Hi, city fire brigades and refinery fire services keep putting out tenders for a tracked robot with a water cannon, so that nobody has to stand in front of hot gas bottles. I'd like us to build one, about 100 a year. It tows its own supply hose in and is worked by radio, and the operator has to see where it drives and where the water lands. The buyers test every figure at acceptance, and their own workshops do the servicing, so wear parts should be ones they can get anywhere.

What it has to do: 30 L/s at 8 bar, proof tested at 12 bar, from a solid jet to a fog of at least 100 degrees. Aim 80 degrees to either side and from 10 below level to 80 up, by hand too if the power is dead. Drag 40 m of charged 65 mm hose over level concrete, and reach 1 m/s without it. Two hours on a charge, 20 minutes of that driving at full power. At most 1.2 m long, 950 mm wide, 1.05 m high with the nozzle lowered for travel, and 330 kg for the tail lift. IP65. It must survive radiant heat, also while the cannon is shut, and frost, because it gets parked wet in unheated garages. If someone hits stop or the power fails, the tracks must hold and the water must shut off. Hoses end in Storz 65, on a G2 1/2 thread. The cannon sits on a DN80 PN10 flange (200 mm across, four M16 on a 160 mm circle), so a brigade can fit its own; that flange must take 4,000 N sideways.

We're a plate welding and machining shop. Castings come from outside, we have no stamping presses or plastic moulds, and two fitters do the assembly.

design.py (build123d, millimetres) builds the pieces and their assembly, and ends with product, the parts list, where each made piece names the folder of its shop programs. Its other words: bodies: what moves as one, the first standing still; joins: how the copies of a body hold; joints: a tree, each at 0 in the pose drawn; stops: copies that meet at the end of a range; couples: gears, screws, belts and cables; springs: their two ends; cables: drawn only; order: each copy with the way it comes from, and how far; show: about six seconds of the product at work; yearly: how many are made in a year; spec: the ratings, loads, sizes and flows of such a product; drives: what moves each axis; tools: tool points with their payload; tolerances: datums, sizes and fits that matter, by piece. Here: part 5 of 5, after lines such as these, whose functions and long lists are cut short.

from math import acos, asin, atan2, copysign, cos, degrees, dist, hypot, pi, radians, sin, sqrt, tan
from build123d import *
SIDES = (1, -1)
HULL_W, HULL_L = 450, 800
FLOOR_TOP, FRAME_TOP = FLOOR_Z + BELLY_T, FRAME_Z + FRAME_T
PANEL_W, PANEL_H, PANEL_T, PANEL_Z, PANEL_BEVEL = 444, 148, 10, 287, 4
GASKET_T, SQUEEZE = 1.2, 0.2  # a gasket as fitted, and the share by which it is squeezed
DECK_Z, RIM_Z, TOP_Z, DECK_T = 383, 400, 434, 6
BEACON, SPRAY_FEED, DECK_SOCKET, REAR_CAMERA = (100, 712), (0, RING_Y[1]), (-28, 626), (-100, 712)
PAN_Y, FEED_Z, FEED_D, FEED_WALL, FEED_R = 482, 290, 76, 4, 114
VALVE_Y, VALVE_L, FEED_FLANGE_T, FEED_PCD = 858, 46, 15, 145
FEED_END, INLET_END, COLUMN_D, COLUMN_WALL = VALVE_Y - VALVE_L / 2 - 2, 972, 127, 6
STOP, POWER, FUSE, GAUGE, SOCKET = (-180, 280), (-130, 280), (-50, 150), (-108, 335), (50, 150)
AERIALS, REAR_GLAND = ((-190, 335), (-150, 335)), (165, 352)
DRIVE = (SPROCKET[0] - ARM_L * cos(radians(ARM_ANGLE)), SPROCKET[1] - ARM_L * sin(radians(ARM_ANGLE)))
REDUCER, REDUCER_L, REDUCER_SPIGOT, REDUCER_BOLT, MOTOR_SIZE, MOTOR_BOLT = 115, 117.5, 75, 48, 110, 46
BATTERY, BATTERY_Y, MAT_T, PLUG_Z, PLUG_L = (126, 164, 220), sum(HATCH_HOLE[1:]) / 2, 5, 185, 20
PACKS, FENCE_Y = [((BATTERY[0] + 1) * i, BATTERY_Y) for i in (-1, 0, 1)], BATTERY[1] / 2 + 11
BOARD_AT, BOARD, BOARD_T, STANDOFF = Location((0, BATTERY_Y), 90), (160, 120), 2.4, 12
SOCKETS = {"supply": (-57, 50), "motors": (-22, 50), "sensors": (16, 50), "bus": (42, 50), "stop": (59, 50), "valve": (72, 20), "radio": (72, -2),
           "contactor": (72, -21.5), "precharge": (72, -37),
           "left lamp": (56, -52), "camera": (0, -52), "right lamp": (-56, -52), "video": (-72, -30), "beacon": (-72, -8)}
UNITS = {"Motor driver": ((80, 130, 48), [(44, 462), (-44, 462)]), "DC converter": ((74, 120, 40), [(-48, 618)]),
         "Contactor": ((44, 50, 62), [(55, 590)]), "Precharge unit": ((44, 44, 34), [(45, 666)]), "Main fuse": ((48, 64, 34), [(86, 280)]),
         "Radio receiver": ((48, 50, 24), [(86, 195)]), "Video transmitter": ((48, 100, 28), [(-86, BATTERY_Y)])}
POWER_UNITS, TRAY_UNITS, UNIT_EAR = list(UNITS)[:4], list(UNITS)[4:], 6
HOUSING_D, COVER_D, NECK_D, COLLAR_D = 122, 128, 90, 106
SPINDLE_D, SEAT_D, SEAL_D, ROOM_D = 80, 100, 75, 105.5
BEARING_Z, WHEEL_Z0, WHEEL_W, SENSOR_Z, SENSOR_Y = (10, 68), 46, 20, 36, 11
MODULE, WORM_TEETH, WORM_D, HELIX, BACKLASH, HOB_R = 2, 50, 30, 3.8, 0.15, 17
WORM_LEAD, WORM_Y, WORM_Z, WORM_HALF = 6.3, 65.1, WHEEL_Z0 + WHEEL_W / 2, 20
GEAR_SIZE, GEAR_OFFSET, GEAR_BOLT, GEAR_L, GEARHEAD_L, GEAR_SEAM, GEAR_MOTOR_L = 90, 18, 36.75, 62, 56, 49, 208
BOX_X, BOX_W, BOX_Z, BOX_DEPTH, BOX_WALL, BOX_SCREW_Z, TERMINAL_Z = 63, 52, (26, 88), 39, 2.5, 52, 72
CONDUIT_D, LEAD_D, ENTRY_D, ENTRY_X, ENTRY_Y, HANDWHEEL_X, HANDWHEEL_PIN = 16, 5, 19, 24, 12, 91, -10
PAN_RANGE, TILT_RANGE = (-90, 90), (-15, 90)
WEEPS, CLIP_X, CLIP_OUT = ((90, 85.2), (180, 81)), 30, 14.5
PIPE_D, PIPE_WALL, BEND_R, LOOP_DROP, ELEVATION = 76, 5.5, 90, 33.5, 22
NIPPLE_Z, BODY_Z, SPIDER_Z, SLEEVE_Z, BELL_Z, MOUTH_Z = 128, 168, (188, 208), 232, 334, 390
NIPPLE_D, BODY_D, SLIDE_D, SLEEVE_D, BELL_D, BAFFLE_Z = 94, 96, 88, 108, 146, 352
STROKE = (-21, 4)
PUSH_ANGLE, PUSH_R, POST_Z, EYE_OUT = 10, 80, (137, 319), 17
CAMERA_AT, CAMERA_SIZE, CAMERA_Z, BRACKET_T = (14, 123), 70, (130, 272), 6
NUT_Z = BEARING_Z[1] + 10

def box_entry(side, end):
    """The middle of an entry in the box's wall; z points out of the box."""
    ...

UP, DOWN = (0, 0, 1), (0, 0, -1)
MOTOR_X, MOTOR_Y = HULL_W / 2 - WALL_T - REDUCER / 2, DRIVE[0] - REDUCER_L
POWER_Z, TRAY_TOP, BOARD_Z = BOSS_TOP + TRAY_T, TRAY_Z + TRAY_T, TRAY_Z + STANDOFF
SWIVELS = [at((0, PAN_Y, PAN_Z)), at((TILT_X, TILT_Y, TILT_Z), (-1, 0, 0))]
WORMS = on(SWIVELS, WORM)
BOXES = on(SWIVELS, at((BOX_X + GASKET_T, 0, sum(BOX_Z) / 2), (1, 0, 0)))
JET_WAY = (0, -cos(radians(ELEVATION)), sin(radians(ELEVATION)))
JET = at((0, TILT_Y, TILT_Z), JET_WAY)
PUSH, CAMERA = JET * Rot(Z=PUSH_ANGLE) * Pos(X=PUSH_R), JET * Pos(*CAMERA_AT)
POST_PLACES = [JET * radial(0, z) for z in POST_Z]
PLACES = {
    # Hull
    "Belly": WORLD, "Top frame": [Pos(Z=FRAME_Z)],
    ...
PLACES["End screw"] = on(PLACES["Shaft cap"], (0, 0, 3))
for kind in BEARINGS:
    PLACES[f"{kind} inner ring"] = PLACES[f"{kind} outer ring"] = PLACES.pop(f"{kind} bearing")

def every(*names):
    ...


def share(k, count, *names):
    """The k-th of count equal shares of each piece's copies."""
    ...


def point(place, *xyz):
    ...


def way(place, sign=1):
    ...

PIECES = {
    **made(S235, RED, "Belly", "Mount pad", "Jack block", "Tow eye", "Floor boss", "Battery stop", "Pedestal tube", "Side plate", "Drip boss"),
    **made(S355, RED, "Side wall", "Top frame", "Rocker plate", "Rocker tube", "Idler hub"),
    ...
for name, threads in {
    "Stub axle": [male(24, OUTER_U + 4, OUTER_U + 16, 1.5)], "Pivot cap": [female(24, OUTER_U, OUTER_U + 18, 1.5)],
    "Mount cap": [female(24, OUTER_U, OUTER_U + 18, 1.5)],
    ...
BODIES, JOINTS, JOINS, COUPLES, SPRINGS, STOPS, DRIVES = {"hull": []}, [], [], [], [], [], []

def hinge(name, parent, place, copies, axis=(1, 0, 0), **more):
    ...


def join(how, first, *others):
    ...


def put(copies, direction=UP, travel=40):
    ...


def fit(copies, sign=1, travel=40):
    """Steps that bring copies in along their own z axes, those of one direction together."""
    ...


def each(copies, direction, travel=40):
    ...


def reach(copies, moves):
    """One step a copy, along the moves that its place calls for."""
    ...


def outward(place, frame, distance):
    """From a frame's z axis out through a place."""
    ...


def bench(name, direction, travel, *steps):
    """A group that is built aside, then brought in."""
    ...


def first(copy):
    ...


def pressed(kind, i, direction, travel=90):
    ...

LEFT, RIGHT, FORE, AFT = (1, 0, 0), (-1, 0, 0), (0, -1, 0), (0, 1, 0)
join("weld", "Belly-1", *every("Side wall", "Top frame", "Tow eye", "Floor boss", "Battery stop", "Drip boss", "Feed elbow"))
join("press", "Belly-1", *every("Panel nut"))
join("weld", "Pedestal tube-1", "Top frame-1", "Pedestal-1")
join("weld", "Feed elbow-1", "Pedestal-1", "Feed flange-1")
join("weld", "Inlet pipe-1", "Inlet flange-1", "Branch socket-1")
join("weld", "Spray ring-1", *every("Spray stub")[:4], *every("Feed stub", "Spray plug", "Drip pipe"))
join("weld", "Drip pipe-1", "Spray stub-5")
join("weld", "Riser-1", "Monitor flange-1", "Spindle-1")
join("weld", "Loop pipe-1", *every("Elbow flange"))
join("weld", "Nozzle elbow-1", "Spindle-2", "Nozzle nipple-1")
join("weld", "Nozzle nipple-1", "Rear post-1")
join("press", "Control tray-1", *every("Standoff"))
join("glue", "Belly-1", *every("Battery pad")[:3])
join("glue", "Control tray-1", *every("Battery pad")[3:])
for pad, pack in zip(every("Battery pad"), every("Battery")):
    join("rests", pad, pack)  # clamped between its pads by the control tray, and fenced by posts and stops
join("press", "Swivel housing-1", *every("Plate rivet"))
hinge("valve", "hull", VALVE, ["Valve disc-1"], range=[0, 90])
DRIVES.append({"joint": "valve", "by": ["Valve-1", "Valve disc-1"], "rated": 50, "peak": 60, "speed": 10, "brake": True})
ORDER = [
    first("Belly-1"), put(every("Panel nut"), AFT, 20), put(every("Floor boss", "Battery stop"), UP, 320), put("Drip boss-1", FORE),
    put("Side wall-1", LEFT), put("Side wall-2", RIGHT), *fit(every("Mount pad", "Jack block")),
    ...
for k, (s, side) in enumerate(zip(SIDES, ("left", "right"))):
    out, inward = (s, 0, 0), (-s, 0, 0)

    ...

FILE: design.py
ORDER += [
    *bench("power plate", [[0, 0, 20], [0, -200, 0], [0, 0, 80], [0, -133, 0], [0, 0, 190], [0, -60, 60]], None,
           first("Power plate-1"), put(every(*POWER_UNITS)), put(every("Power screw"))),
    put(every("Plate screw")), put(every("Stop button", "Power switch", "Branch fuse", "Charge gauge", "Charge socket", "Aerial", "Gland"), AFT, 50),
    *each(every("Device nut")[:3] + every("Gland nut")[4:], FORE, 32),
    *reach(every("Device nut")[3:], lambda p: [(0, -45, 0), (p.position.X / 2, 0, 0), (0, 0, 260)]),
    put(every("Battery pad")[:3], UP, 320), put(every("Battery post"), UP, 320), put("Panel gasket-1", FORE),
    *bench("front panel", FORE, 70, first("Front panel-1"), put(every("Lamp gasket", "Bezel gasket"), AFT), put(every("Lamp frame", "Camera bezel"), AFT),
           put(every("Frame screw", "Bezel screw"), AFT), put(every("Lens gasket", "Eye gasket"), AFT),
           *[put(share(i, 2, "Lamp", "Lamp lens"), AFT) for i in range(2)], put("Front camera-1", AFT), put(every("Lamp screw", "Eye screw"), FORE)),
    put(every("Panel screw"), FORE), put(every("Deck gasket", "Pedestal seal"), UP, 90),
    *bench("deck", UP, 130, first("Deck-1"), put(every("Beacon", "Beacon dome", "Rear camera")), put("Monitor socket-1"), put(every("Gland nut")[:3], DOWN),
           *bench("spray ring", DOWN, 70, first("Spray ring-1"), put("Drip pipe-1", DOWN), *fit(every("Spray stub", "Feed stub")),
                  *fit(every("Spray plug"), -1), *fit(every("Spray gasket"))),
           *[put(share(i, 4, "Sprinkler", "Sprinkler head")) for i in range(4)], put("Spray elbow-1")),
    put(every("Deck screw")), put("Drip valve-1", AFT, 45),
    *fit(every("Hose nut"), travel=20), {"put": every("Spray hose"), "in_place": "threaded"},  # its nuts are captive
    # The packs go down through the hatch, the outer two first, which then slide aside; the tray follows them
    *reach(every("Battery")[::2], lambda p: [(-p.position.X, 0, 0), (0, 0, 380)]), put("Battery-2", UP, 380),
    *bench("control tray", UP, 160, first("Control tray-1"), put(every("Standoff"), DOWN), put(every("Battery pad")[3:], DOWN),
           put(every("Control board", *TRAY_UNITS)), put(every("Board screw", "Radio screw"))),
    put(every("Tray screw")), put("Hatch gasket-1"), put("Hatch-1"), put(every("Hatch screw")), put("Flange gasket-1"), put(every("Flange stud"), UP, 60),
]

# Monitor. Pan and tilt: 0.19 N m x 15 x 0.8 x 50 x 0.45 = 51 N m, at 24 and 10 degrees a second
ON_HOUSING = ("Swivel cover", "Swivel outer ring", "Swivel housing", "Limit switch", "Cover screw", "Grease nipple", "Switch box", "Box screw",
              "Worm cap", "Worm screw", "Motor-end outer ring", "Hand-end outer ring", "Gearhead", "Gear motor", "Gear screw", "Elbow flange",
              "Collar stud", "Collar nut", "Terminal block", "Terminal screw", "Switch nut", "Box gasket", "Conduit grommet", "Lead grommet",
              "Stop pin", "Conduit clip", "Rating plate", "Plate rivet", "Cover shim", "Worm shim", "Thrust ring")
ON_SPINDLE = ("Spindle", "Limit ring", "Worm wheel", "Spindle nut", "Swivel inner ring", "Wheel key", "Limit screw")
ON_WORM = ("Worm", "Motor-end inner ring", "Hand-end inner ring", "Handwheel", "Handwheel pin", "Gear shaft")
CAMERA_PARTS = every("Nozzle camera", "Camera front", "Camera lights", "Camera hood")
ON_SLEEVE = ["Pattern sleeve-1", "Post saddle-1", "Front post-1", "Post washer-2", "Sleeve screw-1", "Actuator rod-1"]
hinge("pan", "hull", SWIVELS[0], every(*ON_HOUSING, "Loop pipe") + ["Swivel seal-2", "Swivel seal-4"], UP, range=PAN_RANGE)
hinge("tilt", "pan", JET, share(1, 2, *ON_SPINDLE) + CAMERA_PARTS + ["Swivel seal-3", "Post washer-1", "Post screw-1"]
      + every("Nozzle elbow", "Nozzle nipple", "Nipple seal", "Nozzle body", "Sleeve seal", "Sleeve guide", "Spider", "Stem", "Baffle", "Baffle nut",
              "Stem nut", "Rear post", "Actuator", "Actuator cap", "Camera bracket", "Bracket screw"), RIGHT, range=[angle - ELEVATION for angle in TILT_RANGE])
BODIES["sleeve"] = ON_SLEEVE
JOINTS.append({"name": "pattern", "type": "slide", "on": "tilt", "moves": "sleeve", "at": point(JET, 0, 0, BELL_Z), "axis": JET_WAY, "range": STROKE})
STOPS += [{"joint": "pattern", "at": end, "between": ["Actuator rod-1", "Actuator-1"]} for end in STROKE]
DRIVES.append({"joint": "pattern", "by": ["Actuator-1", "Actuator rod-1"], "rated": 500, "peak": 700, "speed": 6, "brake": True})  # held by its screw


def swivel_steps(k):
    """Builds a swivel on its spindle."""
    axis, shaft, frame = way(SWIVELS[k]), way(WORMS[k]), SWIVELS[k]
    back, motor_end = way(frame, -1), way(WORMS[k], -1)

    def mine(*names):
        return share(k, 2, *names)

    return [
        put(mine("Swivel cover"), axis, 120), pressed("Swivel", 2 * k, axis, 110), put(mine("Limit ring"), axis, 100), *fit(mine("Limit screw"), travel=15),
        put(mine("Wheel key"), way(BOXES[k]), 10), put(mine("Worm wheel"), axis, 70), pressed("Swivel", 2 * k + 1, axis, 50),
        put(mine("Spindle nut"), axis), put(mine("Swivel seal")[0], axis, 20), put(mine("Swivel housing"), axis, 110),
        *reach(mine("Cover shim"), lambda p: [Plane(p).x_dir * HOUSING_D]),
        *reach(mine("Cover screw"), lambda p: [Vector(*back) * 31, outward(p, frame, 60)]),
        *fit(mine("Stop pin")), *fit(mine("Grease nipple", "Limit switch", "Terminal block")),
        *fit(mine("Terminal screw", "Switch nut")), *fit(mine("Box gasket")),
        *bench(f"switch box {k + 1}", way(BOXES[k]), 40, first(*mine("Switch box")), *fit(mine("Conduit grommet", "Lead grommet"), travel=10)),
        *fit(mine("Box screw"), travel=50),
        {**put(mine("Worm"), motor_end, 170), "lead": WORM_LEAD, "at": point(WORMS[k])},
        pressed("Motor-end", k, motor_end, 20), put(mine("Thrust ring"), motor_end), pressed("Hand-end", k, shaft, 70),
        put(mine("Gearhead", "Gear motor", "Gear shaft"), motor_end), put(mine("Gear screw"), motor_end, 80),
        put(mine("Worm shim"), shaft, 60), put(mine("Worm cap"), shaft, 60), put(mine("Worm screw"), shaft),
        put(mine("Handwheel"), shaft), *fit(mine("Handwheel pin"), travel=22), put(mine("Collar stud"), axis),
    ]


for k, (name, speed) in enumerate((("pan", 24), ("tilt", 10))):
    worm, wheel = f"Worm-{k + 1}", f"Worm wheel-{k + 1}"
    hinge(f"{name} worm", "pan", WORMS[k], share(k, 2, *ON_WORM), way(WORMS[k]))
    COUPLES.append({"follows": f"{name} worm", "drive": name, "ratio": WORM_TEETH * (-1, 1)[k], "between": [worm, wheel]})
    # 51 N m at 3.5 A, 100 at 7 A. The worm, at a lead angle of 3.8 degrees, locks itself; against vibration the motor's
    # friction brake adds 0.2 N m at the worm, where 0.12 is needed, and the handwheel still overcomes it
    DRIVES.append({"joint": name, "by": share(k, 2, "Gear motor", "Gear shaft"), "rated": 51, "peak": 100, "speed": speed, "brake": True})
    join("press", f"Spindle-{k + 1}", *share(k, 2, "Swivel inner ring"))
    join("press", f"Swivel cover-{k + 1}", f"Swivel outer ring-{2 * k + 1}")
    join("press", f"Swivel housing-{k + 1}", *share(k, 2, "Motor-end outer ring", "Hand-end outer ring", "Stop pin"))
    join("press", worm, *share(k, 2, "Motor-end inner ring", "Hand-end inner ring", "Handwheel pin"))

PUSH_WAY, CAMERA_UP = way(POST_PLACES[0]), way(JET * Rot(X=-90))
ORDER += [
    *bench("pan swivel", UP, 60, first("Monitor flange-1"), put("Riser-1"), put("Spindle-1"), *swivel_steps(0), *fit(["Conduit clip-1"]),
           put("Rating plate-1", FORE), *fit(every("Plate rivet"), travel=10)),
    put(every("Flange nut"), UP, 20),
    *bench("loop", UP, 60, first("Loop pipe-1"), put("Elbow flange-1", DOWN), put("Elbow flange-2", LEFT), put("Swivel seal-2", DOWN), put("Swivel seal-4", LEFT)),
    *each(share(0, 2, "Collar nut"), UP, 7.5),
    *bench("tilt swivel", [[38, 0, 0], [0, -300, 0]], None, first("Nozzle elbow-1"), put("Spindle-2", RIGHT), put("Nozzle nipple-1", JET_WAY),
           put("Rear post-1", PUSH_WAY), *swivel_steps(1)),
    *each(share(1, 2, "Collar nut"), RIGHT, 7.5), put("Nipple seal-1", JET_WAY),
    *bench("nozzle", JET_WAY, 40, first("Nozzle body-1"), put("Spider-1", way(JET, -1), 60), put("Stem-1", JET_WAY, 180), put("Baffle-1", JET_WAY),
           put("Baffle nut-1", JET_WAY), put("Stem nut-1", JET_WAY), put(every("Sleeve seal"), JET_WAY, 110),
           {"put": every("Sleeve guide"), "in_place": "wound"}, put("Pattern sleeve-1", JET_WAY, 150)),
    put("Post saddle-1", PUSH_WAY), put("Front post-1", PUSH_WAY), put(every("Actuator", "Actuator rod", "Actuator cap"), PUSH_WAY),
    put(every("Post washer"), PUSH_WAY), put(every("Post screw", "Sleeve screw"), PUSH_WAY, 50),
    *bench("camera", RIGHT, 100, first("Camera bracket-1"), put(CAMERA_PARTS, CAMERA_UP), *fit(every("Bracket screw")[2:], travel=15)),
    *fit(every("Bracket screw")[:2], travel=15),
]


def route(d, *corners, body="hull"):
    """Stations along straight runs, each corner rounded to four diameters where there is room."""
    points = [Vector(*p) for p in corners]
    ways = [(b - a).normalized() for a, b in zip(points, points[1:])]
    stations = [(points[0], ways[0])]
    for i, corner in enumerate(points[1:-1]):
        room = [(corner - points[j]).length * (0.98 if j in (0, len(ways)) else 0.49) for j in (i, i + 2)]
        back = min(4 * d * tan(radians(ways[i].get_angle(ways[i + 1]) / 2)), *room)
        stations += [(corner - ways[i] * back, ways[i]), (corner + ways[i + 1] * back, ways[i + 1])]
    stations.append((points[-1], ways[-1]))
    return [[body, list(p), list(along)] for i, (p, along) in enumerate(stations) if not 0 < i < len(stations) - 1 or (p - stations[i + 1][0]).length > 3]


def cable(d, *corners, body="hull", finish="black rubber"):
    return {"d": d, "finish": finish, "through": route(d, *corners, body=body)}


def conduit(d, *stations):
    """A station is (body, point, direction)."""
    return {"d": d, "finish": "black plastic", "through": [[body, list(p), list(Vector(*along).normalized())] for body, p, along in stations]}


def socket(name, z):
    """Down to the control board from height z, read upward."""
    x, y, _ = point(BOARD_AT, *SOCKETS[name])
    return [(x, y, BOARD_Z + BOARD_T), (x, y, z)]


def terminal(name, end, x, z, copy=0):
    """From a terminal on top of a unit's front (-1) or rear end up to height z."""
    (_, length, height), spots = UNITS[name]
    spot = (spots[copy][0] + x, spots[copy][1] + end * (11 if name == "Contactor" else length / 2 - 6))
    return [(*spot, height + (POWER_Z if name in POWER_UNITS else TRAY_TOP)), (*spot, z)]


def device(spot, dx=0, back=34):
    """From the back of a fitting in the rear wall, forward."""
    return [(spot[0] + dx, HULL_L - y, spot[1]) for y in (back, back + 26)]


def entry(k, side, end):
    """Just inside a grommet of a switch box."""
    return point(BOXES[k] * box_entry(side, end), 0, 0, -2)


POLE = (BATTERY_Y + BATTERY[1] / 2, FLOOR_TOP + MAT_T + PLUG_Z)
UNDER_DECK, DROP_Y = TOP_Z - 14, 362  # leads from the tray go down between it and the bridge
LIVE = "red rubber"
CLIP_EYE = point(PLACES["Conduit clip"][0], 0, 0, CLIP_OUT)

# Supply rails
#   48 V, 125 A: three packs in parallel, isolator and main fuse under the hatch, contactor, the two motor drivers; 25 mm2 cores
#   48 V, 5 A: the precharge unit, across the contactor. Its 10 ohms charge the drivers' 4.4 mF in 0.2 s; the board closes the contactor
#   once the drivers report a steady voltage, within 2 V of the packs', so that it makes 70 A at most
#   48 V, 25 A: the fuse box's second fuse; the charging socket, and through the 15 A branch fuse and the key switch the DC converter and gauge
#   24 V, 25 A: DC converter to the control board, which feeds all that follows, 20.4 A at most; 5 V and 3.3 V are made on the board
#   24 V, 5 A fuse, through the stop button: the coils of the contactor, the precharge unit and the pan and tilt relays, the nozzle's bridge and the valve,
#   so that all six drives lose power, the track brakes close and the valve shuts; it also shuts when the key is off or the board is dead
# Loads and inputs
#   each track motor (35 A, 90 A peak): its driver, 3 x 10 mm2; its spring brake: the driver's brake output; its encoder: the driver's input
#   the drivers: the board's CAN bus and, in the same lead, their enable from the stop button, which stops the tracks even if the contactor welds
#   the contactor's auxiliary contact: an input of the board, which refuses to start while it is closed
#   pan and tilt motors (3.5 A): a 10 A fuse, two relays and a transistor each, which a shunt, comparator and latch cut off at 7 A in each pulse;
#   nozzle actuator (2 A): a bridge; all on the board, through the deck's socket, the conduits and the switch boxes
#   their Hall encoders and the four limit switches: inputs of the board, in the same conduits
#   valve actuator (1.3 A), lamps (0.9 A each) and beacon: switched outputs
#   cameras: 24 V from the board, signal to the video transmitter; radio receiver: the board's serial port; one aerial each
#   rear camera: 24 V from the video transmitter, which the board switches over to it from the front camera for reversing
#   lamps, beacon, radio, front camera with transmitter, and the monitor's 24 V and 5 V each have a fuse of their own on the board
CABLES = [
    *[cable(6, (x + 8, *POLE), (x + 8, DROP_Y + 4, POLE[1]), (70 + 7 * i, DROP_Y + 4, 335), (70 + 7 * i, DROP_Y + 4, 388),
            *terminal("Main fuse", 1, 7 * i - 16, 388)[::-1], finish=LIVE) for i, (x, _) in enumerate(PACKS)],
    *[cable(6, (x - 8, *POLE), (x - 8, 376, POLE[1]), *terminal("Motor driver", -1, 30, 225, 1)[::-1]) for x, _ in PACKS],
    cable(9, *terminal("Main fuse", -1, -12, 408), (58, DROP_Y, 408), (58, DROP_Y, 320), (62, 520, 231), *terminal("Contactor", -1, 0, 221)[::-1], finish=LIVE),
    cable(9, *terminal("Contactor", 1, 0, 211), (88, 570, 211), *terminal("Motor driver", 1, 31, 211)[::-1], finish=LIVE),
    cable(9, *terminal("Motor driver", 1, 7, 191), *terminal("Motor driver", 1, 26, 191, 1)[::-1], finish=LIVE),
    cable(9, *terminal("Motor driver", 1, 19, 222), *terminal("Motor driver", 1, 0, 222, 1)[::-1]),
    *[cable(3, *terminal("Contactor", end, 0, z), *terminal("Precharge unit", -1, x, z)[::-1], finish=LIVE) for end, x, z in ((-1, -18, 200), (1, 18, 192))],
    cable(5, *terminal("Main fuse", -1, 10, 398), (96, DROP_Y, 398), (96, DROP_Y, 330), (96, 700, 230), *device(SOCKET, 4)[::-1], finish=LIVE),
    cable(5, *device(SOCKET), *device(FUSE, 4)[::-1], finish=LIVE),
    cable(5, *device(SOCKET, -4), (16, 700, 181), (16, 560, 181), *terminal("Motor driver", 1, -28, 181)[::-1]),
    cable(5, *device(FUSE, -4), (-80, 728, 270), *device(POWER, 4)[::-1], finish=LIVE),
    cable(5, *device(POWER, -4), (-80, 700, 272), *terminal("DC converter", 1, -24, 215)[::-1], finish=LIVE),
    cable(5, *terminal("Motor driver", 1, -28, 181, 1), *terminal("DC converter", -1, -22, 181)[::-1]),
    cable(4, *device(GAUGE), (-70, 712, 262), *terminal("DC converter", 1, 0, 200)[::-1]),
    cable(8, *terminal("DC converter", -1, -8, 215), (-62, DROP_Y, 300), (-62, DROP_Y, 412), *socket("supply", 412)[::-1]),
    cable(4, *socket("bus", 368), (-36, DROP_Y - 8, 368), (-36, DROP_Y - 8, 300), *terminal("Motor driver", -1, -12, 260)[::-1]),
    cable(4, *terminal("Motor driver", -1, 0, 190, 1), (0, 430, 190), *terminal("Motor driver", -1, -20, 190)[::-1]),
    cable(4, *socket("contactor", 364), (50, 385, 358), (95, 440, 350), (95, 560, 350), (95, 560, 135), (95, 590, 135), (77, 590, 135)),
    cable(3, *socket("precharge", 358), (66, 385, 352), (88, 440, 346), (88, 690, 300), *terminal("Precharge unit", 1, 18, 200)[::-1]),
    cable(5, *socket("stop", 362), (-80, 345, 362), (-170, 385, 350), (-170, 700, 350), *device(STOP)[::-1]),
    cable(LEAD_D, *socket("valve", 360), (0, 350, 360), (REAR_GLAND[0], 420, REAR_GLAND[1]), (REAR_GLAND[0], HULL_L - 14, REAR_GLAND[1])),
    cable(LEAD_D, (REAR_GLAND[0], HULL_L + 21, REAR_GLAND[1]), (REAR_GLAND[0], VALVE_Y, REAR_GLAND[1]), (REAR_GLAND[0], VALVE_Y, FEED_Z + 36)),
    cable(4, *socket("radio", 378), *terminal("Radio receiver", 1, -15, 378)[::-1]),
    cable(4, *socket("video", 368), *terminal("Video transmitter", -1, 14, 368)[::-1]),
    cable(3, *terminal("Radio receiver", 1, 18, 366), (150, 230, 366), (190, 385, 366), (190, 690, 333), (60, 700, 333), (-150, 700, 333),
          *device(AERIALS[1], back=14)[::-1]),
    cable(3, *terminal("Video transmitter", 1, -14, 364), (-190, 385, 364), (-190, 700, 364), *device(AERIALS[0], back=14)[::-1]),
    cable(4, *socket("camera", 360), (8, 90, 360), (8, 90, PANEL_Z), (8, 34, PANEL_Z)),
    cable(3, *terminal("Video transmitter", -1, 0, 366), (-8, 80, 366), (-8, 80, PANEL_Z), (-8, 34, PANEL_Z)),
    cable(4, *terminal("Video transmitter", 1, 14, 380), (-104, 340, 380), (-104, 378, 366), (*REAR_CAMERA, 366), (*REAR_CAMERA, UNDER_DECK)),
    # The deck's leads plug into the board under the hatch, and the monitor's conduit into the deck's socket
    *[cable(d, *start, (x, DROP_Y - 14, start[-1][2]), (x, 372, 350), (x, 560, 350), (DECK_SOCKET[0] + e, DECK_SOCKET[1], 350),
            (DECK_SOCKET[0] + e, DECK_SOCKET[1], UNDER_DECK))
      for d, start, x, e in ((7, socket("motors", 398), -72, -5), (6, socket("sensors", 384), -50, 2), (3, terminal("Video transmitter", 1, 0, 372), -86, 7))],
    cable(3, *socket("beacon", 372), (40, 350, 372), (BEACON[0] - 20, 385, 340), (BEACON[0] - 20, 650, 340), (*BEACON, 340), (*BEACON, UNDER_DECK)),

    # From the socket to the clip on the pan housing, 340 mm of conduit lie loose under the motor's sweep; the ends of pan need 300
    conduit(CONDUIT_D, ("hull", (*DECK_SOCKET, TOP_Z + 26), UP), ("hull", (-70, 652, 506), (-1, 0.3, 0)), ("hull", (-118, 612, 500), FORE),
            ("hull", (-62, 572, 508), (1, 0, 0.05)), ("pan", CLIP_EYE, UP), ("pan", (54, 556, 674), (0.5, -1, 0)), ("pan", entry(0, 1, 1), DOWN)),
    conduit(CONDUIT_D, ("pan", entry(0, -1, 1), UP), ("pan", (100, 520, 660), AFT), ("pan", (30, 560, 650), RIGHT), ("pan", (-68, 482, 646), FORE),
            ("pan", entry(1, 1, -1), RIGHT)),
    conduit(CONDUIT_D, ("pan", entry(1, -1, -1), LEFT), ("pan", (-62, 372, 618), (0.2, -1, -0.4)), ("pan", (0, 310, 604), (1, -0.3, 0)),
            ("tilt", (84, 272, 700), (0, -0.2, 1)), ("tilt", point(PUSH, 8, 46, POST_Z[0] + 10), JET_WAY)),
    cable(5, point(PUSH, -8, 52, POST_Z[0] + 10), point(PUSH, -8, 52, 95), point(CAMERA, 0, 0, 95), point(CAMERA, 0, 0, CAMERA_Z[0]), body="tilt"),
]
for k, s in enumerate(SIDES):
    x = s * MOTOR_X
    CABLES += [
        cable(10, *terminal("Motor driver", -1, 32 * s, 305, k), (x, MOTOR_Y - 160, 305), (x, MOTOR_Y - 160, DRIVE[1] + MOTOR_SIZE / 2 + 14), finish="orange rubber"),
        cable(4, *terminal("Motor driver", -1, 20 * s, 262, k), (s * 90, 385, 262), (x, MOTOR_Y - 212, 262), (x, MOTOR_Y - 212, DRIVE[1] + 50)),
        cable(5, *terminal("Motor driver", -1, 10 * s, 215, k), (s * 75, MOTOR_Y - 240, 250), (x, MOTOR_Y - 240, 250), (x, MOTOR_Y - 240, DRIVE[1] + 30)),
        cable(5, *socket(("left lamp", "right lamp")[k], 360), (44 * s, 150, 360), (s * 127, 90, 360), (s * 127, 90, PANEL_Z), (s * 127, 42, PANEL_Z)),
    ]
    # Leads of a swivel: gear motor and encoder from the box's free end, and the two limit switches
    for side, lane, far in ((1, 52, 165), (-1, 58, 225)):
        z, mouth, y = WORM_Z + lane, BOX_Z[k] + 3 * s, WORM_Y + GEAR_OFFSET
        turn, rise = WORM_Z - s * lane, (BOX_X + 6, 41 + 3 * side)
        path = [(BOX_X + GASKET_T + ENTRY_X, side * ENTRY_Y, at_z) for at_z in (mouth, turn)] + [(*rise, turn), (*rise, z)] * (turn != z)
        path += [(45, y, z), (18 - far, y, z), (-far, y, WORM_Z + 42)]
        CABLES.append(cable(LEAD_D, *(point(SWIVELS[k], *p) for p in path), body="pan"))
        cores = [path[0], (path[0][0], side * 16, TERMINAL_Z), (BOX_X + 15, side * 16, TERMINAL_Z)]
        CABLES.append(cable(2, *(point(SWIVELS[k], *p) for p in cores), body="pan"))
        path = [(BOX_X + out, side * SENSOR_Y, z) for out, z in ((20.5, SENSOR_Z), (33, SENSOR_Z), (33, TERMINAL_Z - 12), (15, TERMINAL_Z - 8))]
        CABLES.append(cable(3, *(point(SWIVELS[k], *p) for p in path), body="pan"))

product = {
    "name": "Tracked firefighting robot with water monitor, 30 L/s",
    "yearly": 100,
    "pieces": PIECES,
    "bodies": BODIES,
    "joins": JOINS,
    "joints": JOINTS,
    "stops": STOPS,
    "couples": COUPLES,
    "springs": SPRINGS,
    "drives": DRIVES,
    "tools": [{"on": "Baffle-1", "at": point(JET, 0, 0, MOUTH_Z), "payload_kg": 3}],  # the water in the monitor
    "cables": CABLES,
    "order": ORDER,
    # The swivel housing slides by hand over its bearing's outer ring, on mounting paste, with 0 to 0.05 of play
    "tolerances": {"Swivel housing": {"features": [{"at": (0, -SEAT_D / 2, (BEARING_Z[1] + NUT_Z) / 2), "size": "H7"}]}},
    "show": [
        {"move": {"left drive": 360, "right drive": 360}, "seconds": 1.5},
        {"move": {"pan": 45, "tilt": 25}, "seconds": 1.2},
        {"move": {"valve": 90, "pattern": STROKE[1]}, "seconds": 0.8},
        {"move": {"pan": -45, "tilt": -30}, "seconds": 1.8},
        {"move": {"pan": 0, "tilt": 0, "pattern": STROKE[0]}, "seconds": 1.2},
    ],
    "spec": {
        "size": [830, 1080, 910], "grams": 280000,
        "volts": 48, "watts": 3300, "ip": 65,
        "mates": [["Inlet pipe-1", "G2 1/2"], ["Monitor flange-1", "PCD 160"]],
        "flows": [{"of": "water", "bar": 8, "in": (0, INLET_END + 20, FEED_Z), "out": point(JET, 0, 38, BAFFLE_Z + 9), "open": {"valve": 90}, "shut": {"valve": 0}}],
        # The recoil at 30 L/s and 0.8 MPa, what the monitor's mount must hold, and the test pressure
        "loads": [{"on": "Baffle-1", "newtons": 1200, "way": way(JET, -1)}, {"on": "Monitor flange-1", "newtons": 4000, "way": AFT},
                  {"in": "Loop pipe-1", "bar": 12}],
    },
}
